**Kick-off: solar transforming robot kit**

A brand that sells science kits through its own web shop wants a solar-powered robot that a child builds, takes apart and builds again. We start with the walking humanoid. Dinosaur, beetle and drill-vehicle builds will follow and reuse its head and drive. Their own extra pieces are outside this job.

- Volume: 100,000 kits a year.
- Size when built, arms down, through the whole stride: at most 110 mm wide, 70 mm long and 120 mm high. Mass up to 75 g.
- Power: sunlight only, 1.5 V nominal. No battery to post or replace.
- It walks forward on a hard, level table at 6 mm/s or more in full sun, and still walks in half of full sun.
- Stopped anywhere in its stride, it stands on a 5 degree slope.
- The drive must also offer a turning output for the drill vehicle, at 60 rpm or more in full sun.
- The arms can be posed by hand, stay where they are put, and come off for the other builds.
- A child of eight or over builds it without tools, screws or liquid glue. "It doesn't walk" is the usual reason for returns, so no step may depend on judging a gap or a depth.
- The kit is posted unbuilt. Once built it gets handled: allow for a 10 N finger press on the tip of a foot.
- Use is dry, at 0 to 50 °C, often on a sunny window sill.
- Toy standards EN 71 and ASTM F963 apply.
- The drive should be visible at work, because the web shop sells by video.

We have our own toolroom, moulding and printing floors, light presswork and an assembly hall. Regular suppliers cover turned and stamped metal, springs, wire, castings, textiles, packaging, small motors and electronics.

**Design reasoning**

## What sun and table ask for

I take a built mass of 55 g, so the weight is 0.54 N. Once it is built, the hard case for the structure is the 10 N finger while the robot is held in the hand: about 26 mm ahead of the ankle, it puts 260 N mm into that joint. The hard case for the drive is half sun, where the current halves and the robot must still start.

## A walk that never lifts a foot

The feet stand on rollers 15 to 18 mm either side of the middle plane. If one foot lifted, the weight would lie outside the other and the robot would fall. So both feet stay down. The legs swing in opposite phase, and each foot rolls forward but not back.

| Choice | Taken | Alternative | Why it loses |
|---|---|---|---|
| Gait | Shuffle on one-way rollers | Lifted feet | Weight falls outside the standing foot |
| One-way action | Roller jams under a wedge | 12-tooth ratchet on the 8 mm roller | Up to π × 8 / 12 = 2.1 mm lost from a 7.8 mm stroke |
| Reduction | Spur gears, about 60% efficient | Worm, about 30% | Walking takes 30 mA instead of 23; half sun gives 37 |
| Panel | Three cells in series | Six half-size cells | 3 V at half the current, against the 1.5 V rating |
| Ankle spring | Leaves moulded in the leg | Separate steel springs | More small pieces to lose or misfit |

Each leg hangs from a pivot 18.8 mm above the hip shaft, with its ankle 46 mm below the pivot. A cam of 1.8 mm throw works in a window of the leg. The foot moves 2 × 1.8 × 46 / 18.8 = 8.8 mm. Play in the bearings takes 1.0 mm, and two feet give 15.6 mm a turn.

The heel roller runs under a 20 degree wedge. It locks if friction exceeds tan 10° = 0.18. A 30 degree ramp over its axle makes the robot's weight hold the roller to the wedge.

## Keeping the body upright

With free ankles the body would topple. Two leaves in each leg hug a key on the foot's axle. They are 1.1 mm thick and 8.1 mm long, and widen from 1.1 to 4.5 mm toward the root so that they bend evenly. I estimate 100 N mm per radian for both ankles, against 25 with which the body falls.

The leaves can't take the finger. Each leg therefore runs on below the ankle as a tail that meets the toe or heel wall at 6.5 degrees. The leg swings 5.5, so the tail stays clear in walking. Ten millimetres below the axle, the finger's 260 N mm becomes 26 N on the tail.

## From 10,000 rpm to a stride

The motor is a bought 6 × 14 mm coreless type, 1.2 V and 10,000 rpm. Each cell is 6.4 × 35 mm = 2.24 cm², which at 34 mA/cm² gives about 75 mA.

Four stages, 40/8 and three of 40/10, make 320:1 and 31 rpm at the hip. The second gear runs loose on the hip shaft, which saves an axis.

- **Hip:** at stall the motor has 75 mA less 15 mA for its own friction, which gives 0.063 N mm. Times 320 × 0.6, that is 12 N mm. Walking needs an estimated 1.5.
- **Hip shaft:** 12 N mm on a 1.7 mm hexagon, taken as a round bar, is 12 MPa. The cams' 5 mm hubs carry it in the gearbox walls.
- **Drill output:** a 24-tooth crown gear drives an 8-tooth pinion, 3 × 31.25 = 94 rpm. It idles in the humanoid.
- **Shoulders:** a split peg, 0.2 mm oversize, gives an estimated 3 N mm of friction. The arm needs 0.5.

Each hip wheel also turns a toothed wheel at the ankle, which clears the floor by 2 mm.

## What each piece is made of

At 100,000 kits, injection moulding suits every plastic shape. I give most walls 1 degree of draft and a thickness of about 1.2 mm, and arrange features so that two-plate moulds do. Only the shoulders need small slides, for the beads on their pegs.

| Pieces | Material | Process |
|---|---|---|
| Head, faces, collars, shoulders, arms, small arms, blades, feet, rollers, drill coupling | ABS | Injection moulding |
| Gearbox halves | ABS, smoked clear | Injection moulding |
| Cams, hip wheels, lower wheels, leg links | ABS | Injection moulding |
| Gears and pinions | Acetal, for low friction | Injection moulding |
| Three round and two hexagonal shafts | Steel C45, nickel plated | Drawn wire, cut and tumbled |
| Two panel strips | Adhesive foam | Die cutting |
| Stickers | PET film | Die cutting |
| Motor, solar panel | – | Bought, wired together |

Press fits grip on narrow crush ribs, which take up moulding scatter: three on pegs up to 3 mm and six on larger ones, where a flat key may replace one.

## Leads that survive a lifted head

Two 0.6 mm leads run straight from panel to motor, soldered at both ends. There is no switch or board to fail. The gearbox rim and two clips in the head pinch them in 0.5 mm gaps, to keep a tug off the solder. A fence keeps them off the gears, and a loop lets the head lift 30 mm.

## A build with no gap or depth to judge

1. Fit the right cam in the right gearbox half, where it will stop the long shaft. Press the pinion on the motor against a table until the shaft is flush. Pass the motor through the head's rear window and push it into the same half.
2. Add two round shafts, then the hexagonal shafts, whose gears we press to depth before packing.
3. Add the three loose gears, the drill spindle and the crown gear. The spindle bottoms in its pinion and coupling.
4. Lay the leads in their notch and snap on the left half with its three latches. Add the left cam, pointing opposite to the right one, then the small arms and faces.
5. Hang each leg with its foot, then add the hip wheel and lower wheel.
6. Stick the panel in the head and press the head on.
7. Add the shoulders, which also trap the tops of the legs. Then come collars, arms and blades.

For service the head comes off first, because it bridges both gearbox halves. The latches then lift with a fingernail, but the halves part only when one cam comes off the long shaft. The leads tie the head to the gearbox until the motor is pulled out.

## Against the brief

- **Size:** met. 95 mm wide over the blades against 110, 105 high against 120, and about 60 long against 70 in mid-stride with the rear latch.
- **Mass:** 55 g estimated, perhaps 62; to be weighed against 75.
- **1.5 V, no battery:** met. Three cells of about 0.5 V in series give 1.5 V, and the panel is the only source.
- **Speed:** 15.6 × 31 / 60 = 8 mm/s at rated motor speed; to be tested.
- **Half sun:** walking takes an estimated 23 mA of 37; to be tested.
- **5 degree slope:** facing uphill, I expect it to tip backward at 9 to 10 degrees. Facing downhill, only friction keeps the feet from rolling forward; to be tested. The rollers' drag must first be worked out: it has to exceed tan 5° = 0.09 of the weight, or the rollers need thicker axles.
- **Drill output:** 94 rpm by ratio at rated motor speed; to be tested with the drill.
- **Arms:** hold with an estimated sixfold margin and pull off at about 10 N; to be tested.
- **No tools, no gap or depth to judge:** met in the fits, with two weak spots. The left cam goes on its hexagon in six positions, and only the one opposite the right cam is correct, so the instructions must show it. The other is force. If three ribs take 35 N, the head's two six-rib sockets may take 140 N together. One side's 70 N puts 70 × 7.9 / 10.3 = 54 N on the 2.4 mm peg behind its face. If nothing else supports the face, that bends the peg to about 54 MPa, more than ABS should carry. A child should press one side at a time, with a thumb under the face. This needs a trial with children. Before release, each of the head's sockets must also go from six ribs to three: one side then takes 35 N and the peg sees 54 / 2 = 27 MPa, though the head will hold less firmly.
- **10 N on the foot:** to be tested.
- **0 to 50 °C:** to be tested at both ends, and in direct sun, which heats the dark legs above the air. Parked in mid-stride, the leaves stay bent at an estimated 9 to 11 MPa, and warm ABS may creep. If they take a set, the leg links must change to polycarbonate.
- **Toy standards:** to be tested.
- **Visible drive:** to be tested on video. The gearbox is smoked clear, but the hip wheels and legs cover much of its sides. If too little shows, the gearbox must be moulded untinted; windows in the hip wheels would bare little but legs and cams.
- **Later builds:** the head has a fork for the vehicle's strut and the hip wheels a cam for the beetle; their fit is open until those builds are drawn.

Two more points stay open. The crush ribs will loosen with many rebuilds: the buyer must say how many they should last, and fits that fall short need split, springy pegs. A greasy heel roller may slip instead of locking, which calls for a flatter wedge.

design.py (build123d, millimetres) builds the pieces and their assembly, and ends with product, the parts list, where each made piece names the folder of its shop programs. Part 1 of 3:

FILE: design.py
"""Solar transforming robot kit, built as the walking humanoid. It faces -Y; its left is +X."""
import math
from functools import cache

from build123d import *


# ---- Moulding and fits
WALL = 1.2
DRAFT = 1
PLAY = 0.25  # running fits, on the diameter
GEAR_PLAY, CAM_PLAY, CLOSE_PLAY = 0.08, 0.12, 0.15  # closer: the gears' bores; the cams' bearings; the legs and the spindle
RIB_TIGHT, RELIEF = 0.09, 0.1  # push fits, on the diameter: over the crush ribs, and free between them
RIB_W, SMALL_PEG = 0.3, 3  # a crush rib yields before its boss does; a peg on three of them goes home with 35 N
SHAFT_TIGHT, HEX_PLAY = 0.05, 0.06  # ribs on a round steel shaft, which scatters less; free between the flats of a hexagon
SPRING_TIGHT = 0.2  # a shoulder's split peg: 3 N mm of friction against the arm's 0.5
SHUT_OFF = 3  # the draft where steel shuts on steel
KEY_FLAT = 0.6  # on pegs that carry a turning load
SEAT = 3  # the plain, gripping end of a peg
LEAD_IN = 0.3

# ---- Skeleton: (y, z) in the side view, and distances from the middle plane
HIP = (0, 43.5)
GEARBOX_TILT = 42
PIVOT_RISE = 18.8  # hip shaft to the leg's pivot
LEG_LENGTH = 46  # pivot to ankle
THROW = 1.8  # of the cams
CRANK = 30  # the right cam's angle as it stands; the left one is opposite
ANKLE_SWING = 6.5  # to each stop; the foot lies flat while the leg swings 5.5
SHOULDER = (6.5, 65.6)
ARM_ANGLES = {1: -20, -1: 0}
HEAD_Z = 85.5
CHIN = (-12.4, 70.4)
COLLAR_AT, COLLAR_TILT = (-15.6, 68.8), 22
FOOT_X, LINK_X, HIP_WHEEL_X, LOWER_WHEEL_X, BLOCK_X, ARM_X = 9.5, 12.5, 15.1, 20.4, 14.8, 31

# ---- Gear train, 40/8 x (40/10)^3 = 320 : 1; places are (along, across) the gearbox, from the hip shaft
MODULE, MOTOR_TEETH, WHEEL_TEETH, PINION_TEETH = 0.4, 8, 40, 10
SHIFT, BACKLASH = 0.5, 0.1  # the wheels give all the backlash, which leaves 0.15 on every tooth's tip
WHEEL_ADDENDUM, WHEEL_DEDENDUM, PINION_DEDENDUM = 1.15, 1.15, 1.45  # in modules: a contact ratio of 1.47, and 1.1 with all play taken up
GEAR_FACE, PINION_FACE, GEAR_HUB, GEAR_HUB_D = 1.2, 2.8, 0.6, 4.4
THRUST_HUB, THRUST_HUB_D = 1, 5.2  # each yellow gear keeps the next in place
STAGE_STEP, FIRST_GEAR_X, ROUND_X = 2.4, 3.7, -0.7  # the white gears pass 0.8 from the large pinion
END_PLAY = 0.2
MOTOR_AT = (-5, 18)
THIRD_GEAR_ANGLE, SHORT_SHAFT_ANGLE = 3, 45
CROWN_MODULE, CROWN_TEETH, SPINDLE_TEETH = 0.5, 24, 8
CROWN_RIM, CROWN_BACK, CROWN_HUB, CROWN_DEDENDUM = (5.7, 6.6), 1.2, 0.8, 1.5
PINION_OVERHANG = 1.3  # the large pinion's teeth reach so far inside the crown's
SMALL_PINION_FACE, LARGE_PINION_FACE = 4, 4
PINION_NOSE_D, PINION_NOSE_L, PINION_FLOOR = 3.6, 2.8, 0.8  # the spindle bottoms in it, and it keeps the crown's teeth from bottoming
ROUND_D, ROUND_LENGTH = 2, 15
HEX_FLATS, LONG_HEX, SHORT_HEX = 1.7, 26, 19  # wire drawn to h9
COUPLING_LENGTH, COUPLING_D, COUPLING_FLANGE, COUPLING_SOCKET = 11.6, 5, 9.5, 2.6

# ---- Motor and panel
MOTOR_D, MOTOR_LENGTH, MOTOR_SHAFT, MOTOR_SHAFT_OUT, MOTOR_NOSE, MOTOR_X = 6, 14, 0.8, 5.5, 2.2, -0.8
LEAD_D, LEAD_ROOM, LEAD_BEND, LEAD_PITCH = 0.6, 2.3, 1.9, 0.9
LEAD_GRIP = 0.5  # the gap in which the gearbox and the head's clips pinch a lead
LEAD_CLIMB = [(-7.6, 71.2), (-2, 74.4), (4, 77.4)]  # (y, z) under the face
LEAD_LOOP = [(2.5, 10, 81), (7, 15.5, 82.5), (10.5, 21, 82), (8, 26, 84), (3.5, 24.5, 87), (3, 19, 88.5), (5.5, 17.5, 91.5)]  # slack to lift the head 30
PANEL_W, PANEL_L, PANEL_T, PANEL_BOARD, PANEL_Y = 25, 41, 2.7, 1.2, 4
PANEL_CELLS, CELL_W, CELL_L, CELL_GAP = 3, 6.4, 35, 0.3  # in series; 2.24 cm2 at 34 mA/cm2 give 75 mA
CELL_LINES, CELL_LINE_W = 3, 0.2
PADS, PAD_D = (5.2, 12.4), 3
FOAM_W, FOAM_L, FOAM_T, FOAM_AT = 5.5, 20, 1, (9.8, 8)
STICKER_T, EYE_STICKER_R, WHEEL_STICKER, HIP_STICKER = 0.15, 2.7, (20, 7), (14.6, 5.4)  # the discs: outside and hole

# ---- Gearbox halves; an outline is its corners (x, y, radius)
CASE_HALF, CASE_EDGE, CASE_RECESS = 12, 1.2, 10.6
CASE_END = 38.9
CASE = [(CASE_END, 1.4, 1), (CASE_END, 15.8, 1), (35.8, 18.9, 1.5), (20.9, 18.9, 2), (11.5, 22.7, 3), (-10.1, 22.7, 1.5), (-12.2, 20.2, 1.5),
        (-10.2, -4.1, 2), (-4.3, -10, 2), (13.7, -10, 2), (18.7, -5.4, 2), (32.8, -5.4, 1.5)]
CAM_RECESS = [(-16, -14), (10.8, -14), (10.8, 10, 9), (-16, 10)]
CASE_POSTS, POST_D, POST_PEG = [(7, 20), (21, -2.9), (33, 16.2)], 4.4, 2.2
SHAFT_BOSS_D, CRADLE_T, CRADLE_W = 4.2, 1.4, 6
ROD_AT, ROD_D, ROD_END, ROD_CORE = (22.7, 15.6), 4.8, 21, 1.9  # carries a shoulder
FACE_PEG_AT, FACE_PEG_D = (33, 15.6), 2.4
REAR_PEG_AT, REAR_PEG_D, REAR_PEG_END = (30.2, 0.4), 4.2, 22
REAR_PAD, REAR_PAD_T = [(24, -4.4, 1.5), (32.2, -4.4, 1.5), (34.6, 0.4, 1.5), (34.6, 5.6, 1.5), (24, 5.6, 1.5)], 0.6
FRONT_PEG_AT, FRONT_PEG_D, FRONT_PEG_END = (0, 17.6), 3, 20.3
LOOP_AT, LOOP_D, LOOP_BAR, LOOP_Z = (-3.2, 25.2), 5, 2.6, (2.6, 4.5)
FORK_GAP, FORK_PRONG, FORK_REACH = 2.4, 1.3, 4
FORKS = [((-11.3, 14.6), 185, 6.6, 10.2), ((-10.2, 1.6), 185, 0, 3)]  # root, direction, from, to
EYE_AT, EYE_D, EYE_Z = (23, -7.7), 5.4, 3  # holds a small arm
STOP_LUG, STOP_LUG_END = [(-7.4, 15.6, 1.5), (-3.2, 15.6, 1.5), (-3.2, 21.2, 1.5), (-7.4, 21.2, 1.5)], 16.5
LEAD_DUCT = [(-5, 15.4), (2, 15.4, 1.2), (2, 20.6, 1.2), (-5, 20.6)]
LEAD_NOTCH_AT, LEAD_NOTCH_W, LEAD_DUCT_W = (10.3, 22.1), 1.9, 2.6
LEAD_FENCE, LEAD_FENCE_OUT = [(3, 14.9, 0.4), (8.2, 14.9, 0.4), (8.2, 16, 0.4), (3, 16, 0.4)], 1.2  # keeps the leads off the gears
LATCHES = [(3, 0.6), (8, 0.25), (11, 0.45)]  # the side of the outline on which each lies, and how far along it
LATCH_W, LATCH_ROOT, LATCH_L, LATCH_BAR, LATCH_T = 6, 4, 9, 1.6, 1.6
CATCH_W, CATCH_OUT = 2.4, 0.95
MOTOR_RIB, MOTOR_PLAY, MOTOR_GRIP = (0.6, 0.8), 0.04, 2  # three ribs guide the can, and short crush ribs hold its tail

# ---- Cam, wheels, leg link
CAM_HUB_D, CAM_HUB_X, CAM_FLANGE_D, CAM_D = 5, 7, 18, 12.6
CAM_PIN_D, CAM_PIN_R, CAM_PIN_END, CAM_PEG_D, CAM_PEG_END = 3, 4.7, 25, 2.6, 20
TREAD_MODULE, TREAD_TEETH, TREAD_W, TREAD_RING = 0.75, 36, 9, (4.2, 5.1)
TREAD_DEDENDUM, TREAD_RING_D = 1.7, 25.6  # the ring lies under the tips of the other wheel's teeth
RIM_BORE, WEB_Z, WEB_D = 22, 8, 21
HIP_LOBE_D, HIP_LOBE_OFF, HIP_PIN_D, HIP_PIN_R, HIP_PIN_OUT = 15, 1.5, 2.2, 10.6, 3.6
WHEEL_HUB_D = 6.4
LINK_T, LINK_BOSS_T, LINK_BOSS_D, LINK_SHANK = 2.4, 4.5, 8, 6.8
LINK_HEAD = 4  # thinner, it lies behind the shoulder block, which keeps it in its hole
LINK_FRAME, LINK_WINDOW_L, LINK_THICK_FROM, LINK_THICK_W = (18.6, 24), 17.8, 33.6, 7.6
PIVOT_D, PIVOT_LENGTH = 4.75, 6.5
LINK_TAIL, LINK_TAIL_R = 11, 1  # below the ankle; it stops against the walls of toe and heel
# Two leaves in each link hug the foot's key with 50 N mm/rad; both ankles together bear four times the 25 with which the body would fall
LEAF_T, LEAF_GAP, LEAF_PRESS, LEAF_FILLET = 1.1, 0.85, 0.02, 0.45
LEAF_TIP_W, LEAF_TIP_L = 1.1, 2  # from here a leaf widens to the link's full thickness, so that it bends evenly
LEAF_ROOT, LEAF_TIP, KEYWAY_R = 11.5, 3.4, 2.9  # above the ankle

# ---- Foot: x from its inner face, y from the axle
SOLE_TOE, SOLE = 2.2, 3
TOE_STEP = [(-14.5, SOLE_TOE), (-13, SOLE)]
TOE_PLAN = [(0, -5.2), (0, -24.4, 1.5), (7.8, -27.9, 16), (15, -24.8, 1.5), (16.5, -17, 25), (16.5, -5.2, 1.4)]
TOE_SIDE = [(-30, SOLE_TOE), *TOE_STEP, (-2, SOLE), (-2, 18), (-8, 18, 2), (-17, 12.5, 60), (-30, 3.9)]
WHEEL_ARCH = [(-11.4, 0), (-19.4, 22)]
ARCH_X, FOOT_EDGE = 7.6, 0.6
HEEL_PLAN = [(0, 5.2, 1.2), (7.9, 5.2, 1.2), (7.9, 11.5, 0.4), (10.8, 11.5, 1.2), (10.8, 20.4, 1.2), (0, 20.4, 1.2)]
HEEL_SIDE = [(2, SOLE), (22, SOLE), (22, 5.8), (12.5, 17, 1.5), (2, 10.2)]
HEEL_WINDOW = (3.4, 6.4, 6.8, 10.4)
FIN_X = (0.9, 2.7)
FIN_SIDE = [(-6.2, SOLE), (6.2, SOLE), (6.2, 12), (12.5, 16), (14.6, 14.2), (10.3, 21.2, 1.5), (5, 23.2, 2), (-5.6, 21.2, 1.5), (-6.2, 17)]
SKIRT_SIDE = [(-6.2, SOLE), (4.6, SOLE), (4.6, 12.2), (-3.4, 17.4), (-6.2, 17.4)]
AXLE_D, AXLE_ROOT_D, AXLE_END, AXLE_SLIT, BARB, BARB_L = 3.8, 4.4, 20.5, (1.2, 8), 0.45, 1.2
KEY_W, KEY_R = 1.2, 3.8
HEEL_PEG, HEEL_PEG_D, HEEL_PEG_L = (17.6, 7), 2.6, 2.8
ROLLER_D, ROLLER_W, ROLLER_PIN, ROLLER_LENGTH = 8, 2, 2, 7.9
ROLLERS = [(8.2, -20.7), (5.4, 18)]
CROSS_W = 6.2
ROLLER_SEATS = [(-3.8, 2.7, 0, 3.1), (-0.6, 4.4, 0.3, 2.85)]  # toe, heel: the slot's ends, the axle's travel, the top of the barbs
WEDGE_ANGLE, WEDGE_GAP = 20, 0.02  # over the heel roller; it locks from a friction of tan 10 = 0.18
RAMP_ANGLE = 30  # over its axle: the robot's weight keeps the roller against the wedge, whatever the mould leaves of the gap
FINGER, FINGER_LEAD, FINGER_BARB, AXLE_PAD = (1.5, 0.9), 1.1, 0.35, 1.6

# ---- Shoulder block, arm, blade: (y, z) from the shoulder's axis
BLOCK = [(-4.4, -3, 1), (4.2, -3, 1), (4.2, 6.4, 1), (0.6, 10.2, 1), (-2, 9.8, 1), (-4.9, 4.7, 1)]
BLOCK_ROOM = [(-3.3, -1.8, 0.5), (3.1, -1.8, 0.5), (3.1, 1.1, 0.3), (-3.4, 1.1, 0.3)]
BLOCK_END, SHOULDER_D, SHOULDER_END = 29.6, 4.4, 40.2
SHOULDER_ROOT_D, SHOULDER_ROOT_L = 4.8, 2.6  # solid, to bear the arm's side load
SHOULDER_SLIT, PRONG_W, SHOULDER_THROAT = 1.3, 3, (37.6, 38.8)
BEAD, BEAD_W = 0.25, 1.6  # its back slopes at 45 degrees: 10 N pull the arm off
THIGH = [(-3, -16.4, 2.2), (8.6, 4.9, 2.2), (2.6, 11.2, 14), (-5.8, 15, 5), (-13.6, 9.6, 16), (-17.8, 0, 22), (-16.2, -11.6, 4)]
THIGH_TOP, CROWN_R, CROWN_AT, THIGH_EDGE = 10, 32, (-3.5, 0), 1.6
SHIN = [(0.6, -6.6), (-4, -14), (-4, -21.6, 6), (-8.9, -26.2, 0.6), (-9.3, -27.8, 0.5), (2.4, -26.4, 1), (8.9, -11.2, 3)]
SHIN_ROOM = [(2.2, -9.2, 0.5), (-2.4, -17.4, 0.5), (-2.8, -22.4, 3), (-5.4, -25.9, 0.5), (1.5, -25.1, 0.5), (7.2, -11.8, 1.5)]
SHIN_T = 6
CLAWS, CLAW = [(-5, -27.3), (-2, -26.9), (1, -26.5)], (1.5, 4, 3)
LEVER_AT, LEVER_ROOT, LEVER_W, LEVER_T = (-18.6, 21.5), (-8, 9), (5.4, 4.2), 3
LEVER_BOSS, LEVER_PIN = (4.4, -3.1, 3.4), (2.7, 6.2)  # the boss passes the hip wheel's pin at any angle
TAB_AT, TAB_ANGLE, TAB = (-1.5, -21.5), 51, (4.6, 2.4, 3)  # holds the blade
SOCKET_D, SOCKET_RECESS, SOCKET_WEB = 7.2, 5.4, 5.4
BLADE_X, BLADE_SOCKET = 30.3, 21.3
BLADE_PLAN = [(-0.4, -5, 0.8), (3, -6.4, 3), (24.5, -2.6), (31, -1.4, 0.8), (31, 1.4, 0.8), (24.5, 2.6), (3, 6.4, 3), (-0.4, 5, 0.8)]
BLADE_RIM = [(-2, 1), (3, 1), (3, 0), (7, 0), (7, 1), (9, 1), (13.2, 4.6), (15.8, 6.9), (24.5, 6.9), (33, 11)]
BLADE_RIDGE = [(33, 11.4), (25, 16.2), (24.5, 17), (11, 17), (10.8, 16.3), (1.4, 16.3), (-0.6, 9), (-2, 1.5)]
BLADE_ROOF = [(-2, 6.9, 6.8), (33, 2.6, 15)]  # x, half width and height of the crease
RIDGE_W, RIDGE_Z, BLADE_WALL = 3.6, 17.2, 1.15
BLADE_TIP_ROOM = [(24.8, -1.2, 0.4), (27.8, -0.7, 0.4), (27.8, 0.7, 0.4), (24.8, 1.2, 0.4)]
BLADE_RIB_PITCH = 2.4  # of the crush ribs in its socket
BLADE_SLOT, BLADE_NOTCH = (2.6, 10, 1.8), (5.6, 4.6)
SMALL_ARM = [(-2, 2, 1.9), (-2, -7, 1), (3.4, -12.6, 1), (6, -12.2, 0.4), (5.8, -11, 0.4), (4.4, -10.8), (5.2, -8.8, 0.5), (2, -5.6, 0.5), (2, 2, 1.9)]
SMALL_ARM_T, SMALL_ARM_PIN, SMALL_ARM_ANGLE = 3, 2.4, -12

# ---- Face: (y, z) from the chin
FACE = [(-1, -0.6), (17.4, 10.6, 1), (17.4, 19, 1), (-1, 19)]
FACE_HALF, FACE_SWEEP = 14.7, 13
FACE_TAIL = [(9, 11), (9, 5.8, 1), (13, 4.8, 1), (15.4, -3.2, 2.5), (20, -4.6, 2.5), (30.6, 6.6, 2.4), (25, 10.6, 3), (16, 13)]
HEAD_PEG_AT, HEAD_PEG_D, HEAD_PEG_L = (9.5, -1.5), 3.2, 3.4
COLLAR_PEG_AT, COLLAR_PEG_D, COLLAR_PEG_END = (17.5, 3.7), 3.6, 24
VISOR = [(0.1, 7.6), (8.6, 7.9), (13.8, 9.6, 1), (13.8, 17.6, 1), (0.1, 17.6)]
MOUTH = [(0.1, 1.8), (7, 2.8, 0.6), (9, 7.7), (0.1, 7.4)]

# ---- Collar halves: (along, up) in their own tilt, and (along, x) from above
COLLAR_SIDE = [(-3, 0), (29, 0, 4), (33.4, 3.4, 4), (33.4, 14.6, 1.5), (25.3, 14.6, 1.5), (19.6, 6.2, 0.6), (18.2, 7.7, 0.6), (3, 7.5, 4), (-3, 4.6)]
COLLAR_RIM = [(-4, 7.6), (5.2, 7.6), (6.5, 18), (16.5, 20.7), (48, 20.7)]
COLLAR_OUT = [(48, 26.2), (15, 26.2, 12), (2.2, 22.4, 3), (0.2, 14, 40), (-0.1, 5)]
COLLAR_RING, COLLAR_RING_D, COLLAR_BORE, COLLAR_RING_OUT = (29.5, 7.2), 6.8, 4.6, 1.4
COLLAR_LUG, COLLAR_LUG_AT = [(32.4, 4.6), (44.6, 7.4, 2), (44.6, 11.6, 2), (32.4, 12)], (42.3, 9.5)
COLLAR_LUG_T, COLLAR_EYE_D, COLLAR_EYE_BORE, COLLAR_EYE_T = 2.6, 4.2, 2.2, 5
COLLAR_TONGUE, COLLAR_RIB, COLLAR_FORK = (2, 4.4, 1.2), 1.8, 6

# ---- Head: z from its lower rim
HEAD_WALL = 1.3
HEAD_PLAN = [(0, -25.2, 56), (17.9, -21.2, 1.8), (20.6, -10, 6), (19.6, 9, 90), (16.2, 26.8, 2.2), (0, 28.4, 80)]
HEAD_LEAN = [(-1, 0, 0), (8, 0.8, 0.35), (21, 4.8, 1.9)]  # z, and how far the front and its corners lean in
HEAD_CHEEKS = [(-27, 22.4, 11.4), (-10, 22.5, 13), (4, 21.3, 14.5), (30, 18.3, 13.3)]  # y, half widths low and high
CHEEK_Z = (8, 21)
HEAD_RIM = [(-30, 0), (-6, 0), (-5.6, 1.2), (-4.4, 1.2), (-4, 0), (-0.5, 0), (2.6, 2.3), (11.5, 2.3), (18.5, 7.8), (25, 6.8), (30, 6.8)]
HEAD_TOP = [(30, 16.7), (12, 19.7, 90), (1.4, 19.5, 0.8), (-1.4, 17.4, 0.8), (-12, 17.1, 90), (-30, 15.4)]
SEAT_Z, SEAT_ROOM = 14, 0.5
HEAD_WINDOWS = [(21, -14.4, -4.6), (5, -2.2, 0.2), (13, 3, 11.5), (13, 14.3, 24.8)]  # width, from, to
HEAD_RIBS, HEAD_RIB_T, HEAD_RIB_Z, BROW_Y = (-1.5, 12.9), 1.3, 8.5, -13
STRUT_FORK = (2.6, 3.9, -3.4, 1.4)
CLIP_Y, CLIP_DROP = 21.4, 1.8
CLIP = [(0.9, -1.4), (0, -1.4), (0, 0.5), (-LEAD_GRIP, 0.5), (-LEAD_GRIP, -0.4), (-1, -1.4), (-1.6, -1.4), (-1.6, 1.5), (0.9, 1.5)]
EYE_CENTRE, EYE_R, EYE_LEAN, EYE_DEPTH = (17.5, 3.8, 15.1), 2.9, 27.5, 0.35
NOSE, NOSE_AT, NOSE_LEAN = [(-4.6, -1), (4.6, -1), (7, 6), (-7, 6)], (-22, 13), 40
SEAM_Y, SEAM_W, SEAM_DEPTH = 5.4, 0.7, 0.3

SLOPE, SHUT_SLOPE = math.tan(math.radians(DRAFT)), math.tan(math.radians(SHUT_OFF))
BOTTOM = (Align.CENTER, Align.CENTER, Align.MIN)
ORIGIN = (0, 0)


def polar(r, degrees, centre=ORIGIN):
    return centre[0] + r * math.cos(math.radians(degrees)), centre[1] + r * math.sin(math.radians(degrees))


def bearing(a, b):
    return math.degrees(math.atan2(b[1] - a[1], b[0] - a[0]))


def placed(point, centre, degrees):
    return polar(math.hypot(*point), bearing(ORIGIN, point) + degrees, centre)


def less(a, b):
    return a[0] - b[0], a[1] - b[1]


def leg_angle(cam_angle):
    return bearing((0, PIVOT_RISE), polar(THROW, cam_angle)) + 90


# ---- What follows from the sizes
MESH = MODULE * (WHEEL_TEETH + PINION_TEETH) / 2
MOTOR_MESH = MODULE * (WHEEL_TEETH + MOTOR_TEETH) / 2
MOTOR_R = math.hypot(*MOTOR_AT)
FIRST_AT = polar(MESH, bearing(ORIGIN, MOTOR_AT) - math.degrees(math.acos((MESH**2 + MOTOR_R**2 - MOTOR_MESH**2) / (2 * MESH * MOTOR_R))))
THIRD_AT = polar(MESH, THIRD_GEAR_ANGLE)
SHORT_AT = polar(MESH, SHORT_SHAFT_ANGLE, THIRD_AT)
PIVOT_AT = polar(PIVOT_RISE, 90 - GEARBOX_TILT)
GEAR_X = [FIRST_GEAR_X - k * STAGE_STEP for k in range(4)]  # left face of each stage's wheel
GEAR_BORE = ROUND_D + GEAR_PLAY
CROWN_ROOT_X = CROWN_MODULE * (SPINDLE_TEETH / 2 + SHIFT + CROWN_DEDENDUM)
CROWN_FRONT_HUB = CROWN_ROOT_X - PINION_NOSE_D / 2 - END_PLAY / 2
SPINDLE_FROM = SHORT_AT[0] + CROWN_RIM[0] - PINION_OVERHANG
SPINDLE_SHAFT_FROM = SPINDLE_FROM - PINION_NOSE_L + PINION_FLOOR
CRADLE_FROM = SPINDLE_FROM + LARGE_PINION_FACE + END_PLAY
COUPLING_FROM = CRADLE_FROM + CRADLE_T + END_PLAY
CAM_X = CASE_RECESS + END_PLAY
WHEEL_HUB = (LINK_X + LINK_BOSS_T + END_PLAY - LOWER_WHEEL_X, FOOT_X + AXLE_END - BARB_L - END_PLAY - LOWER_WHEEL_X)
PIVOT = (HIP[0], HIP[1] + PIVOT_RISE)
CAM_ANGLES = {1: CRANK + 180, -1: CRANK}
LEG_ANGLES = {s: leg_angle(a) for s, a in CAM_ANGLES.items()}
ANKLES = {s: polar(LEG_LENGTH, a - 90, PIVOT) for s, a in LEG_ANGLES.items()}
AXLE_Z = round(ANKLES[1][1], 1)
ROD, FACE_PEG, SMALL_ARM_AT = (placed(p, HIP, GEARBOX_TILT) for p in (ROD_AT, FACE_PEG_AT, EYE_AT))
COLLAR_PEG = placed(COLLAR_PEG_AT, COLLAR_AT, COLLAR_TILT)
FACE_TOP = FACE[-1][1]
HEAD_SOCKET_Z = CHIN[1] + FACE_TOP - HEAD_Z


# ---- Sketches and features that many pieces share
def outline(corners, z=0, inset=0, plane=Plane.XY):
    """A face through corners (x, y, radius), drawn in by inset."""
    points = [Vector(c[0], c[1], z) for c in corners]
    turn = math.copysign(1, sum(a.cross(b).Z for a, b in zip(points, points[1:] + points[:1])))
    ways = [(b - a).normalized() for a, b in zip(points, points[1:] + points[:1])]
    inward = [Vector(-w.Y, w.X) * turn for w in ways]
    points = [p + (inward[k - 1] + inward[k]) * (inset / (1 + inward[k - 1].dot(inward[k]))) for k, p in enumerate(points)]
    sides = [(b - a).length for a, b in zip(points, points[1:] + points[:1])]
    bends = [math.atan2(ways[k - 1].cross(w).Z, ways[k - 1].dot(w)) for k, w in enumerate(ways)]
    backs = [max(c[2] - inset * math.copysign(1, b * turn), 0.2) * math.tan(abs(b) / 2) if len(c) > 2 else 0 for c, b in zip(corners, bends)]
    fits = [min(1, 0.98 * side / (a + b + 1e-9)) for side, a, b in zip(sides, backs, backs[1:] + backs[:1])]
    backs = [back * min(fits[k - 1], fits[k]) for k, back in enumerate(backs)]
    edges = []
    for k, p in enumerate(points):
        if backs[k]:
            edges.append(Edge.make_tangent_arc(p - ways[k - 1] * backs[k], ways[k - 1], p + ways[k] * backs[k]))
        after = (k + 1) % len(points)
        edges.append(Edge.make_line(p + ways[k] * backs[k], points[after] - ways[k] * backs[after]))
    return plane * Face(Wire(edges))


def drafted(corners, z0, z1, inset=0):
    """Two sections of a wall that narrows from z0 to z1."""
    return [outline(corners, z0, inset), outline(corners, z1, inset + abs(z1 - z0) * SLOPE)]


def across(corners, plane, start=-40, end=40, inset=0):
    """Two sections of a profile that runs straight through a piece."""
    return [outline(corners, z, inset, plane) for z in (start, end)]


def shut_off(x0, x1, y0, y1, base, tip):
    """Two sections of the room that a pad of the mould takes; the sizes hold at its tip, and it widens toward its base."""
    return [outline(oblong(x0, x1, y0, y1), z, -abs(z - tip) * SHUT_SLOPE) for z in (base, tip)]


def oblong(x0, x1, y0, y1, *radius):
    return [(x0, y0, *radius), (x1, y0, *radius), (x1, y1, *radius), (x0, y1, *radius)]


def round_solid(profile):
    corners = [(0, profile[0][1]), *((d / 2, z) for d, z in profile), (0, profile[-1][1])]
    return Solid.revolve(outline(corners, plane=Plane.XZ), 360, Axis.Z)


def turned(profile, mode=Mode.ADD):
    """A round feature through (diameter, z) at each active location."""
    add(round_solid(profile), mode=mode)


def post(d, z0, z1, mode=Mode.ADD):
    """A drafted boss or core pin, d across at its narrow end z1."""
    turned([(d + 2 * SLOPE * abs(z1 - z0), z0), (d, z1)], mode)


def peg(d, root, tip, flat=0):
    """A drafted peg that ends in a plain seat and a lead-in; a flat on -Y keys it."""
    way, stem = math.copysign(1, tip - root), abs(tip - root) - SEAT
    start = [(d + 2 * SLOPE * stem, root), (d, tip - way * SEAT)] if stem > 0.6 else [(d, root)]
    body = round_solid([*start, (d, tip - way * LEAD_IN), (d - 2 * LEAD_IN, tip)])
    if flat:
        body -= Solid.make_box(d, d, 2 * SEAT, Plane((-d / 2, flat - 1.5 * d, tip - SEAT - LEAD_IN)))
    add(body)


def hole_profile(d, mouth, tip, floor, fit):
    """The hole for a peg of d that reaches to tip, cored on to floor."""
    way, stem = math.copysign(1, tip - mouth), abs(tip - mouth) - SEAT
    wide = d + fit + 2 * SLOPE * stem if stem > 0.6 else d + fit
    guide = [(d + fit, tip - way * SEAT)] if stem > 0.6 else []
    behind = [(d + fit, tip + way * 0.3), (d + fit - 2 * SLOPE * abs(floor - tip), floor)] if way * (floor - tip) > 2.6 else [(d + fit, floor)]
    return [(wide + 2 * LEAD_IN * 0.7, mouth), (wide, mouth + way * LEAD_IN), *guide, *behind]


def socket(d, mouth, tip, floor, fit):
    turned(hole_profile(d, mouth, tip, floor, fit), Mode.SUBTRACT)


def crush_ribs(rows, count):
    """Narrow ribs round a hole, whose crests follow rows of (diameter, z); they take up the scatter of peg and hole."""
    (d, start), (_, end) = rows[0], rows[-1]
    sides = drafted(oblong(0.2, d / 2, -RIB_W / 2, RIB_W / 2), end, start, -abs(end - start) * SLOPE)
    rib = Solid.make_loft([f.outer_wire() for f in sides], True) - round_solid(rows)
    return [rib.rotate(Axis.Z, 30 + 360 * k / count) for k in range(count)]


def rib_rows(size, mouth, tip, floor, tight):
    """A lead-in, a plain crest for the last of a peg that reaches to tip, and draft from there to the floor."""
    way, crest = math.copysign(1, tip - mouth), size - tight
    start = tip - way * min(SEAT, abs(tip - mouth))
    behind = [(crest, tip + way * 0.2), (crest - 2 * SLOPE * abs(floor - tip), floor + way)] if way * (floor - tip) > 1 else [(crest, floor + way)]
    return [(crest + 1.2, start), (crest, start + way * 0.6), *behind]


def hexagon_socket(mouth, floor, ribs=0):
    """It slides on a hexagonal shaft, or grips it with ribs on its flats."""
    hole = Solid.extrude(hexagon(HEX_FLATS + HEX_PLAY, mouth), (0, 0, floor - mouth))
    add(hole - crush_ribs(rib_rows(HEX_FLATS, mouth, floor, floor, RIB_TIGHT), ribs) if ribs else hole, mode=Mode.SUBTRACT)
    lead_in(HEX_FLATS, mouth, math.copysign(1, floor - mouth))


def ribbed_socket(d, mouth, tip, floor, tight=RIB_TIGHT, flat=0):
    """A push fit on crush ribs: three for a small peg and six for a large one, of which one may be a flat key."""
    way, rows = math.copysign(1, tip - mouth), rib_rows(d, mouth, tip, floor, tight)
    start = rows[0][1]
    hole = round_solid(hole_profile(d, mouth, tip, floor, RELIEF)) - crush_ribs(rows, 6 if d > SMALL_PEG else 3)
    if flat:
        key = [(-d, start - way * 0.1), (-d / 2, start - way * 0.1), (flat - d / 2, start + way * 0.45), (flat - d / 2, tip),
               (flat - d / 2 + SLOPE * abs(floor + way - tip), floor + way), (-d, floor + way)]
        hole -= Solid.make_loft([f.outer_wire() for f in across(key, Plane.YZ)], True)
    add(hole, mode=Mode.SUBTRACT)


def teeth(module, count, z=0, shift=0, backlash=0, thin=0, depth=1.25, height=0.9):
    """A spur gear's section with 20 degree flanks and a tooth on +X, drawn in by thin."""
    pitch_r, angle = module * count / 2, math.radians(20)
    tip, root = pitch_r + module * (height + shift) - thin, pitch_r - module * (depth - shift) - thin

    def half(r):
        roll = math.acos(min(pitch_r * math.cos(angle) / r, 1))
        thickness = module * (math.pi / 2 + 2 * shift * math.tan(angle)) - backlash
        return math.degrees(thickness / (2 * pitch_r) + math.tan(angle) - angle - math.tan(roll) + roll - 1.1 * thin / r)

    edges, radii = [], (root, (root + tip) / 2, tip)
    for k in range(count):
        rise, fall, following = ([(*polar(r, 360 * n / count + way * half(r)), z) for r in radii] for n, way in ((k, -1), (k, 1), (k + 1, -1)))
        edges += [Edge.make_three_point_arc(*rise), Edge.make_line(rise[2], fall[2]), Edge.make_three_point_arc(*fall[::-1]), Edge.make_line(fall[0], following[0])]
    return Face(Wire(edges))


def hexagon(flats, z=0):
    return outline([polar(flats / math.sqrt(3), 60 * k) for k in range(6)], z)


def lead_in(d, z, way):
    turned([(d + 2 * LEAD_IN, z), (d - 2 * LEAD_IN, z + way * 2 * LEAD_IN)], Mode.SUBTRACT)


def other_side(piece, about=Plane.XZ):
    with BuildPart() as mirrored:
        add(mirror(piece, about, mode=Mode.PRIVATE))
    return mirrored.part


# ---- Gears and shafts
def wheel_teeth():
    return teeth(MODULE, WHEEL_TEETH, shift=-SHIFT, backlash=BACKLASH, depth=WHEEL_DEDENDUM, height=WHEEL_ADDENDUM)


def make_small_pinion():
    """It is pressed on against a table, until the motor's shaft is flush."""
    with BuildPart() as pinion:
        extrude(teeth(MODULE, MOTOR_TEETH, shift=SHIFT, depth=PINION_DEDENDUM, height=0.85), SMALL_PINION_FACE, dir=(0, 0, 1))
        ribbed_socket(MOTOR_SHAFT, 0, SEAT, SMALL_PINION_FACE, SHAFT_TIGHT)
    return pinion.part


def make_large_pinion():
    end = LARGE_PINION_FACE + PINION_NOSE_L
    with BuildPart() as pinion:
        extrude(teeth(CROWN_MODULE, SPINDLE_TEETH, shift=SHIFT, height=0.85), LARGE_PINION_FACE, dir=(0, 0, 1))
        turned([(PINION_NOSE_D, LARGE_PINION_FACE), (PINION_NOSE_D, end)])
        ribbed_socket(ROUND_D, 0, end - PINION_FLOOR, end - PINION_FLOOR, SHAFT_TIGHT)
    return pinion.part


def make_compound_gear():
    with BuildPart() as gear:
        extrude(wheel_teeth(), GEAR_FACE, dir=(0, 0, 1))
        extrude(teeth(MODULE, PINION_TEETH, GEAR_FACE, SHIFT, depth=PINION_DEDENDUM), PINION_FACE, dir=(0, 0, 1))
        post(THRUST_HUB_D, 0, -THRUST_HUB)
        Cylinder(GEAR_BORE / 2, 20, mode=Mode.SUBTRACT)
        lead_in(GEAR_BORE, -THRUST_HUB, 1)
    return gear.part


def make_output_gear():
    """The maker presses it to its depth on the shaft in a jig, and packs the two as one."""
    with BuildPart() as gear:
        extrude(wheel_teeth(), GEAR_FACE, dir=(0, 0, 1))
        post(GEAR_HUB_D, 0, -GEAR_HUB)
        post(GEAR_HUB_D, GEAR_FACE, GEAR_FACE + 2 * GEAR_HUB)
        hexagon_socket(-GEAR_HUB, GEAR_FACE + 2 * GEAR_HUB, ribs=6)
    return gear.part


def make_crown_gear():
    """Its teeth stand on z = 0. It slides on its shaft, and the mesh presses it back against a boss of the gearbox."""
    height, pitch = (CROWN_DEDENDUM + 0.85) * CROWN_MODULE, math.pi * CROWN_MODULE
    flank = math.tan(math.radians(24))
    root = pitch / 4 - 0.14 + CROWN_DEDENDUM * CROWN_MODULE * flank
    tooth = [(-root, 0), (root, 0), (root - height * flank, height), (-root + height * flank, height)]
    with BuildPart() as gear:
        post(2 * CROWN_RIM[1] + 0.2, 0, -CROWN_BACK)
        with PolarLocations(0, CROWN_TEETH):
            add(Solid.make_loft([f.outer_wire() for f in across(tooth, Plane.YZ, *CROWN_RIM)], True))
        post(GEAR_HUB_D, -CROWN_BACK, -CROWN_BACK - CROWN_HUB)
        post(GEAR_HUB_D, 0, CROWN_FRONT_HUB)
        hexagon_socket(CROWN_FRONT_HUB, -CROWN_BACK - CROWN_HUB)
    return gear.part


def make_drill_coupling():
    grip = SPINDLE_SHAFT_FROM + ROUND_LENGTH - COUPLING_FROM
    with BuildPart() as coupling:
        post(COUPLING_D - 0.4, COUPLING_LENGTH / 2, 0)
        post(COUPLING_D, COUPLING_LENGTH / 2, COUPLING_LENGTH)
        post(COUPLING_FLANGE, COUPLING_LENGTH / 2, COUPLING_LENGTH / 2 + WALL)
        ribbed_socket(ROUND_D, 0, grip, grip, SHAFT_TIGHT)
        extrude(hexagon(COUPLING_SOCKET, COUPLING_LENGTH), SEAT, dir=(0, 0, -1), mode=Mode.SUBTRACT)  # takes the drill of the vehicle
    return coupling.part


def make_round_shaft():
    with BuildPart() as shaft:
        Cylinder(ROUND_D / 2, ROUND_LENGTH)
    return shaft.part


def hexagon_shaft(length):
    with BuildPart() as shaft:
        extrude(hexagon(HEX_FLATS), length / 2, both=True)
    return shaft.part


def make_long_shaft():
    return hexagon_shaft(LONG_HEX)


def make_short_shaft():
    return hexagon_shaft(SHORT_HEX)


# ---- Gearbox
def fork(root, direction):
    """The outline of a clip that holds a piece of the other builds."""
    gap, out = FORK_GAP / 2, FORK_GAP / 2 + FORK_PRONG
    corners = [(-0.3, -out), (FORK_REACH, -out, 0.5), (FORK_REACH, -gap + 0.15, 0.4), (1.2, -gap, 1), (1.2, gap, 1), (FORK_REACH, gap - 0.15, 0.4), (FORK_REACH, out, 0.5), (-0.3, out)]
    return [(*placed(c[:2], root, direction), *c[2:]) for c in corners]


def latch_places():
    """Each latch's place on the rim, with X pointing out of the gearbox."""
    sides = [(Vector(*CASE[k][:2]), Vector(*CASE[(k + 1) % len(CASE)][:2]), share) for k, share in LATCHES]
    return [Pos(a + (b - a) * share) * Rot(0, 0, bearing(tuple(a), tuple(b)) - 90) for a, b, share in sides]


def latch_window():
    """The window of a latch's loop at its bar, as (x0, x1, y0, y1, z); it opens toward the joint face."""
    depth, half = LATCH_L - LATCH_BAR, CATCH_W / 2 + END_PLAY
    return 0.02 + depth * SHUT_SLOPE, LATCH_T, -half, half, -depth


def latch_loop():
    """It reaches across the joint face and snaps over a catch of the other half; a fingernail lifts it."""
    inner, _, _, half, bar = latch_window()
    tip = LATCH_T - LATCH_L * SLOPE
    side = [(-0.6, 0), (0.02, 0), (inner, bar), (inner + 0.02, bar - 0.5), (CATCH_OUT + 0.1, -LATCH_L), (tip, -LATCH_L), (LATCH_T, 0),
            (LATCH_T - 0.1, LATCH_ROOT - LATCH_T), (-0.6, LATCH_ROOT + 0.5)]
    with BuildPart(mode=Mode.PRIVATE) as loop:
        loft([outline(oblong(-1, 2, -LATCH_W / 2, LATCH_W / 2), z, abs(z) * SLOPE) for z in (-LATCH_L, 0, LATCH_L)], ruled=True)
        loft(across(side, Plane.XZ), ruled=True, mode=Mode.INTERSECT)
        loft(shut_off(-3, 3, -half, half, LATCH_L, bar), ruled=True, mode=Mode.SUBTRACT)
    return loop.part


def latch_catch():
    with BuildPart(mode=Mode.PRIVATE) as catch:
        loft(drafted(oblong(-0.6, CATCH_OUT, -CATCH_W / 2, CATCH_W / 2), 0, LATCH_L - LATCH_BAR - END_PLAY), ruled=True)
    return catch.part


def gearbox_half(left):
    inner, floor = CASE_HALF - WALL, CASE_RECESS - WALL
    edge = (CASE_HALF - CASE_EDGE) * SLOPE
    output_hub = GEAR_FACE + 2 * GEAR_HUB - GEAR_X[3]
    if left:  # each boss ends just clear of the gear that it keeps in place
        bosses = [(FIRST_AT, GEAR_X[0] + THRUST_HUB), (THIRD_AT, GEAR_X[1] + THRUST_HUB), (SHORT_AT, CROWN_ROOT_X + CROWN_BACK + CROWN_HUB - END_PLAY / 2)]
    else:
        bosses = [(FIRST_AT, GEAR_FACE + PINION_FACE - GEAR_X[2]), (THIRD_AT, GEAR_FACE + PINION_FACE - GEAR_X[2]), (SHORT_AT, output_hub)]
    with BuildPart(mode=Mode.PRIVATE) as room:
        loft([*drafted(CASE, 0, inner - 0.7, WALL), outline(CASE, inner, WALL + edge + 0.7)], ruled=True)
        loft(drafted(CAM_RECESS, CASE_HALF, floor, -WALL), ruled=True, mode=Mode.SUBTRACT)
    with BuildPart() as half:
        loft([*drafted(CASE, 0, CASE_HALF - CASE_EDGE), outline(CASE, CASE_HALF, edge + CASE_EDGE)], ruled=True)
        loft(drafted(REAR_PAD, CASE_HALF - CASE_EDGE, CASE_HALF + REAR_PAD_T), ruled=True)
        # Clips, loop and eye on the rim
        for root, direction, z0, z1 in FORKS:
            loft(drafted(fork(root, direction), z0, z1), ruled=True)
        with Locations(LOOP_AT):
            post(LOOP_BAR, 0, LOOP_Z[0])
            post(LOOP_D, *LOOP_Z)
        loft(drafted(oblong(LOOP_AT[0] - 1.8, LOOP_AT[0] + 1.8, LOOP_AT[1] - 3.2, LOOP_AT[1] - 1), *LOOP_Z), ruled=True)
        with Locations(EYE_AT):
            post(EYE_D, 0, EYE_Z)
        # Three latches hold the halves shut
        latch = latch_catch() if left else latch_loop()
        with Locations(*latch_places()):
            add(latch)
        add(room.part, mode=Mode.SUBTRACT)
        with Locations(EYE_AT):
            ribbed_socket(SMALL_ARM_PIN, EYE_Z, 0, 0)
        # Plain bearings of the cam and the leg's pivot
        post(CAM_HUB_D + 2 * WALL, floor + 0.1, CAM_HUB_X)
        socket(CAM_HUB_D, CASE_RECESS, CASE_RECESS - SEAT, CAM_HUB_X, CAM_PLAY)
        with Locations(PIVOT_AT):
            post(PIVOT_D + 2 * WALL, inner + 0.1, LINK_X - PIVOT_LENGTH)
            socket(PIVOT_D, CASE_HALF, LINK_X - PIVOT_LENGTH, LINK_X - PIVOT_LENGTH, CLOSE_PLAY)
        # Bosses of the three inner shafts
        round_end = ROUND_LENGTH / 2 + (ROUND_X if left else -ROUND_X)
        for (at, gear), end in zip(bosses, (round_end, round_end, SHORT_HEX / 2)):
            with Locations(at):
                post(SHAFT_BOSS_D, inner + 0.1, gear + END_PLAY)
                if left or at == SHORT_AT:
                    socket(ROUND_D, gear + END_PLAY, min(gear + END_PLAY + SEAT, end), end + END_PLAY, GEAR_PLAY if at == SHORT_AT else RELIEF)
                else:
                    ribbed_socket(ROUND_D, gear + END_PLAY, end, end, SHAFT_TIGHT)
        loft(drafted(CAM_RECESS, CASE_HALF + 1, CASE_RECESS), ruled=True, mode=Mode.SUBTRACT)
        # Cradle and bearings of the drill spindle
        loft(drafted(oblong(CRADLE_FROM - 0.19, CRADLE_FROM + CRADLE_T + 0.19, SHORT_AT[1] - CRADLE_W / 2, SHORT_AT[1] + CRADLE_W / 2), inner + 0.1, 0), ruled=True)
        with Locations(Plane((0, SHORT_AT[1], 0), x_dir=(0, 1, 0), z_dir=(1, 0, 0))):
            turned([(ROUND_D + CLOSE_PLAY, CRADLE_FROM - 1), (ROUND_D + CLOSE_PLAY, CRADLE_FROM + CRADLE_T + 1)], Mode.SUBTRACT)
            turned([(COUPLING_D + PLAY + 0.05, CASE_END - 2), (COUPLING_D + PLAY + 0.05, CASE_END + 1)], Mode.SUBTRACT)
        # Posts that locate the halves
        with Locations(*CASE_POSTS):
            post(POST_D - 0.8 * left, inner + 0.05, 0)
            if left:
                peg(POST_PEG, 0, -SEAT)
            else:
                ribbed_socket(POST_PEG, 0, SEAT, inner - 1)
        # Pegs for the face, the shoulder and the other builds
        for at, d, end in ((FACE_PEG_AT, FACE_PEG_D, FACE_HALF), (FRONT_PEG_AT, FRONT_PEG_D, FRONT_PEG_END), (REAR_PEG_AT, REAR_PEG_D, REAR_PEG_END)):
            with Locations(at):
                peg(d, CASE_HALF - 0.2, end)
        with Locations(Pos(ROD_AT) * Rot(0, 0, -GEARBOX_TILT)):  # a boss inside ties the rod to the rim
            peg(ROD_D, inner + 0.1, ROD_END, KEY_FLAT)
            post(ROD_D + 0.6, inner + 0.1, inner - SEAT)
            post(ROD_CORE, inner - SEAT, FACE_HALF + 1, Mode.SUBTRACT)
        with Locations(REAR_PEG_AT):
            post(REAR_PEG_D - 2.3, REAR_PEG_END, CASE_HALF, Mode.SUBTRACT)
        if left:
            loft(drafted(STOP_LUG, inner + 0.5, STOP_LUG_END), ruled=True)
            loft(drafted(STOP_LUG, STOP_LUG_END, CASE_HALF, WALL), ruled=True, mode=Mode.SUBTRACT)
        else:  # the motor's pocket, with a duct for its leads
            mouth, seat = 0.4 - MOTOR_X, MOTOR_LENGTH - MOTOR_X
            with Locations(MOTOR_AT):
                post(MOTOR_D + 2 * WALL, inner, seat + LEAD_ROOM + WALL)
                post(MOTOR_D + 2 * WALL - 0.1, inner, mouth)
            loft(drafted(LEAD_DUCT, inner, seat + LEAD_ROOM + WALL), ruled=True)
            with Locations(MOTOR_AT):
                socket(MOTOR_D, mouth, seat, seat, RELIEF)
                with PolarLocations((MOTOR_D + MOTOR_RIB[0] + MOTOR_PLAY) / 2, 3, 60), Locations((0, 0, mouth + 2 * LEAD_IN)):
                    Box(*MOTOR_RIB, seat - mouth - 2 * LEAD_IN, align=BOTTOM)
                add(crush_ribs(rib_rows(MOTOR_D, seat - MOTOR_GRIP, seat, seat, RIB_TIGHT), 3), rotation=(0, 0, 30))
                post(MOTOR_D - 1.4, seat - 0.1, seat + LEAD_ROOM, Mode.SUBTRACT)
            loft(drafted(oblong(MOTOR_AT[0], LEAD_DUCT[1][0] - WALL, MOTOR_AT[1] - LEAD_DUCT_W / 2, MOTOR_AT[1] + LEAD_DUCT_W / 2, 0.5), 0, seat + LEAD_ROOM), ruled=True, mode=Mode.SUBTRACT)
            loft(drafted(LEAD_FENCE, inner + 0.1, -LEAD_FENCE_OUT, -0.15), ruled=True)
            with Locations(LEAD_NOTCH_AT):  # the other half's rim pinches the leads in this notch
                Box(LEAD_NOTCH_W, 2, 2 * LEAD_GRIP, mode=Mode.SUBTRACT)
    return half.part


def make_left_gearbox_half():
    return gearbox_half(True)


def make_right_gearbox_half():
    return other_side(gearbox_half(False))


@cache
def make_left_small_arm():
    with BuildPart() as arm:
        loft(drafted(SMALL_ARM, 0, SMALL_ARM_T), ruled=True)
        peg(SMALL_ARM_PIN, 0, 0.2 - EYE_Z)
    return arm.part


def make_right_small_arm():
    return other_side(make_left_small_arm())


# ---- Legs
def make_cam():
    """Its flange stands on z = 0, and its lobe points to +X."""
    flange, top = LINK_X - END_PLAY - CAM_X, HIP_WHEEL_X - CAM_X
    with BuildPart() as cam:
        post(CAM_FLANGE_D, 0, flange)
        with Locations((THROW, 0)):
            turned([(CAM_D, flange), (CAM_D, top - LEAD_IN), (CAM_D - 2 * LEAD_IN, top)])
            post(CAM_D - 2.8, top, flange, Mode.SUBTRACT)
        post(CAM_HUB_D - 0.6, flange, top)
        loft(drafted(oblong(0, THROW + CAM_D / 2 - 1, -1.9, 1.9), flange, top), ruled=True)
        peg(CAM_PEG_D, top, CAM_PEG_END - CAM_X)
        with Locations((CAM_PIN_R, 0)):
            peg(CAM_PIN_D, top, CAM_PIN_END - CAM_X)
        peg(CAM_HUB_D, 0, CAM_HUB_X - CAM_X)
        hexagon_socket(CAM_HUB_X - CAM_X, LONG_HEX / 2 - CAM_X, ribs=3)
    return cam.part

@cache
def toothed_wheel():
    """The cup that both wheels share: two rows of teeth with a ring between them."""
    rows = [(z, abs(z - TREAD_RING[0]) * SLOPE * 0.8) for z in (0, TREAD_RING[0], TREAD_W)]
    with BuildPart() as wheel:
        loft([teeth(TREAD_MODULE, TREAD_TEETH, z, backlash=0.14, thin=thin, depth=TREAD_DEDENDUM) for z, thin in rows], ruled=True)
        turned([(TREAD_RING_D, z) for z in TREAD_RING])
        post(RIM_BORE, 0, WEB_Z - WALL, Mode.SUBTRACT)
        turned([(WEB_D - 0.6, WEB_Z), (WEB_D, TREAD_W)], Mode.SUBTRACT)
    return wheel.part


def make_hip_wheel():
    with BuildPart() as wheel:
        add(toothed_wheel())
        with Locations((HIP_LOBE_OFF, 0)):  # the beetle's cam
            post(HIP_LOBE_D, WEB_Z, TREAD_W)
            post(HIP_LOBE_D - 2 * WALL, WEB_Z - WALL, TREAD_W - WALL, Mode.SUBTRACT)
        post(CAM_PEG_D + 2.4, TREAD_W - WALL, 0)
        loft(drafted(oblong(0, CAM_PIN_R, -1.8, 1.8), TREAD_W - WALL, 0), ruled=True)
        with Locations((CAM_PIN_R, 0)):
            post(CAM_PIN_D + 3.3, TREAD_W - WALL, 0)
            post(CAM_PIN_D + 2, TREAD_W, CAM_PIN_END - HIP_WHEEL_X + 0.3)
            socket(CAM_PIN_D, 0, CAM_PIN_END - HIP_WHEEL_X, TREAD_W + 2, RELIEF)  # the pin only drives; the peg holds
        ribbed_socket(CAM_PEG_D, 0, CAM_PEG_END - HIP_WHEEL_X, TREAD_W - WALL)
        with Locations((-HIP_PIN_R, 0)):
            post(HIP_PIN_D, WEB_Z, TREAD_W + HIP_PIN_OUT)
    return wheel.part


def make_lower_wheel():
    start, end = WHEEL_HUB
    with BuildPart() as wheel:
        add(toothed_wheel())
        post(WHEEL_HUB_D, WEB_Z - WALL, start)
        post(WHEEL_HUB_D, WEB_Z, end)
        bore, middle = AXLE_D + PLAY, (start + end) / 2
        turned([(bore + 0.11, start), (bore, middle), (bore + 0.11, end)], Mode.SUBTRACT)
        lead_in(bore, start, 1)
    return wheel.part


def make_leg_link():
    """It hangs from its pivot at the origin."""
    shank, frame, ankle = LINK_SHANK / 2, LINK_FRAME[0] / 2, -LEG_LENGTH
    top, bottom = -PIVOT_RISE + LINK_FRAME[1] / 2, -PIVOT_RISE - LINK_FRAME[1] / 2
    side = [(shank, ankle), (shank, bottom, 1.5), (frame, bottom, 4.5), (frame, top, 4.5), (shank, top, 1.5), (shank, shank, 3)]
    window = oblong(-(CAM_D + CLOSE_PLAY) / 2, (CAM_D + CLOSE_PLAY) / 2, -PIVOT_RISE - LINK_WINDOW_L / 2, -PIVOT_RISE + LINK_WINDOW_L / 2, 2)
    swing, reach = math.radians(ANKLE_SWING), LINK_TAIL - LINK_TAIL_R
    keyway = KEY_W / 2 / math.cos(swing) + KEYWAY_R * math.tan(swing) + PLAY
    wall = HEEL_PLAN[0][1] + (AXLE_Z - reach) * SLOPE
    tail = LINK_TAIL_R + (wall - LINK_TAIL_R - reach * math.sin(swing)) / math.cos(swing)
    leaf, bay, root, tip = KEY_W / 2 - LEAF_PRESS, KEY_W / 2 + LEAF_T + LEAF_GAP, ankle + LEAF_ROOT, ankle + LEAF_TIP
    comb = [(bay, ankle + KEYWAY_R, 0.4), (bay, root, LEAF_FILLET), (leaf + LEAF_T, root, LEAF_FILLET), (leaf + LEAF_T, tip, 0.2), (leaf, tip, 0.2), (leaf, root, LEAF_FILLET)]
    taper = [(ankle + KEYWAY_R + 0.2, LEAF_TIP_W), (tip + LEAF_TIP_L, LEAF_TIP_W), (root - LEAF_FILLET - 0.1, LINK_BOSS_T), (ankle + KEYWAY_R + 0.2, LINK_BOSS_T)]
    with BuildPart() as link:
        loft(drafted(side + [(-x, *rest) for x, *rest in side[::-1]], 0, LINK_T), ruled=True)
        loft(drafted(oblong(-LINK_THICK_W / 2, LINK_THICK_W / 2, ankle, -LINK_THICK_FROM, 0.6), 0, LINK_BOSS_T), ruled=True)
        loft(drafted(oblong(-tail, tail, ankle - LINK_TAIL, ankle, LINK_TAIL_R), 0, LINK_T), ruled=True)
        with Locations((0, ankle)):
            post(LINK_BOSS_D, 0, LINK_BOSS_T)
        loft(across(window, Plane.XY, 0, LINK_T), ruled=True, mode=Mode.SUBTRACT)
        with Locations((0, ankle)):
            socket(AXLE_ROOT_D, 0, SEAT, LINK_BOSS_T, CLOSE_PLAY)
        # The key swings clear of the keyway; the two leaves in the bay above it bring it back to the middle
        loft(across(oblong(-keyway, keyway, ankle, tip - 0.2), Plane.XY, 0, LINK_BOSS_T), ruled=True, mode=Mode.SUBTRACT)
        loft([outline(comb + [(-x, *rest) for x, *rest in comb[::-1]], z, -z * SLOPE / 2) for z in (0, LINK_BOSS_T)], ruled=True, mode=Mode.SUBTRACT)
        loft(across(taper, Plane.YZ, LEAF_GAP / 2 - bay, bay - LEAF_GAP / 2), ruled=True, mode=Mode.SUBTRACT)
        loft(across(oblong(-frame, frame, -LINK_HEAD, LINK_HEAD), Plane.XY, BLOCK_X - END_PLAY - LINK_X, LINK_T), ruled=True, mode=Mode.SUBTRACT)
        peg(PIVOT_D, 0, -PIVOT_LENGTH)
        post(PIVOT_D - 2 * WALL, -PIVOT_LENGTH, BLOCK_X - END_PLAY - LINK_X - WALL, Mode.SUBTRACT)
    return link.part


def make_roller():
    with BuildPart() as roller:
        Cylinder(ROLLER_D / 2, ROLLER_W)
        fillet(roller.edges().filter_by(GeomType.CIRCLE), LEAD_IN)
        peg(ROLLER_PIN, ROLLER_W / 2, ROLLER_LENGTH / 2)
        peg(ROLLER_PIN, -ROLLER_W / 2, -ROLLER_LENGTH / 2)
    return roller.part


def roller_slots(x, y, front, back, travel, barbs):
    """The openings over a roller as (x0, x1, y0, y1, z): its long slot, and a window over each pair of barbs."""
    slot, pin = (ROLLER_W + PLAY) / 2, (ROLLER_PIN + PLAY) / 2
    windows = [(a, b, y - pin - travel, y + pin, barbs) for a, b in ((x - CROSS_W / 2, x - slot), (x + slot, x + CROSS_W / 2))]
    return (x - slot, x + slot, y + front, y + back, SOLE), *windows


def foot_block(plan, side, wall, arch):
    with BuildPart() as block:
        loft(drafted(plan, 0, 24, wall), ruled=True)
        open_below = [(y, z if z > SOLE else -SOLE, *r) for y, z, *r in side if (y, z) not in TOE_STEP]
        loft(across(open_below if wall else side, Plane.YZ, inset=wall), ruled=True, mode=Mode.INTERSECT)
        if not wall:
            tops = [f for f in block.faces() if f.normal_at().Z > 0.3]
            fillet([e for f in tops for e in f.edges() if sum(e in g.edges() for g in tops) == 1], FOOT_EDGE)
        if arch:
            loft([outline(oblong(ARCH_X - z * SLOPE, 30, y, 0), z, -wall) for y, z in WHEEL_ARCH], ruled=True, mode=Mode.SUBTRACT)
    return block.part


def roller_seat(x, y, front, back, travel, barbs):
    """The axle snaps in between the barbs of four springy fingers, and its ends bear under two pads."""
    (x0, x1, *_), (end0, _, y0, y1, _), (_, end1, *_) = roller_slots(x, y, front, back, travel, barbs)
    centre, throat, end = ROLLER_D / 2, ROLLER_PIN / 2 - FINGER_BARB, barbs - FINGER_LEAD
    half = [(ROLLER_PIN / 2 + 0.1, end), (throat, barbs - LEAD_IN), (throat, barbs)]
    mouth = [*((y + w, z) for w, z in half), (y1, barbs), (y1, 20), (y0, 20), (y0, barbs), *((y - w, z) for w, z in half[::-1])]
    with BuildPart() as seat:
        loft(drafted(oblong(x0 - FINGER[0], x1 + FINGER[0], y0 - FINGER[1], y1 + FINGER[1]), 18, end, (end - 18) * SLOPE), ruled=True)
        loft(across(mouth, Plane.YZ), ruled=True, mode=Mode.SUBTRACT)
        loft([outline(oblong(x0, x1, y - centre, y + centre), z, (z - end) * SLOPE * 0.6) for z in (end, 20)], ruled=True, mode=Mode.SUBTRACT)
        ramp = math.radians(RAMP_ANGLE if travel else 0)
        bearing_face = [(at, centre + (ROLLER_PIN / 2 + 0.02 - (at - y) * math.sin(ramp)) / math.cos(ramp)) for at in (y0 - 0.2, y1 + 0.2)]
        for at, way in ((end0, -1), (end1, 1)):
            with BuildPart():
                loft(drafted(oblong(at, at + way * AXLE_PAD, y0, y1), 18, centre, -0.2), ruled=True)
                loft(across([*bearing_face, (y1 + 0.2, 18), (y0 - 0.2, 18)], Plane.YZ), ruled=True, mode=Mode.INTERSECT)
        if travel:  # the roller slips under this wedge as the foot slides forward; dragged back, it locks there at once
            angle, nose = math.radians(WEDGE_ANGLE), y0 - FINGER[1]
            under = [(at, centre + (centre + WEDGE_GAP + (at - y) * math.sin(angle)) / math.cos(angle)) for at in (nose, y + front)]
            loft(across([*under, (y + front, 18), (nose - 0.25, 18)], Plane.YZ, x0 - 0.1, x1 + 0.1), ruled=True)
    return seat.part
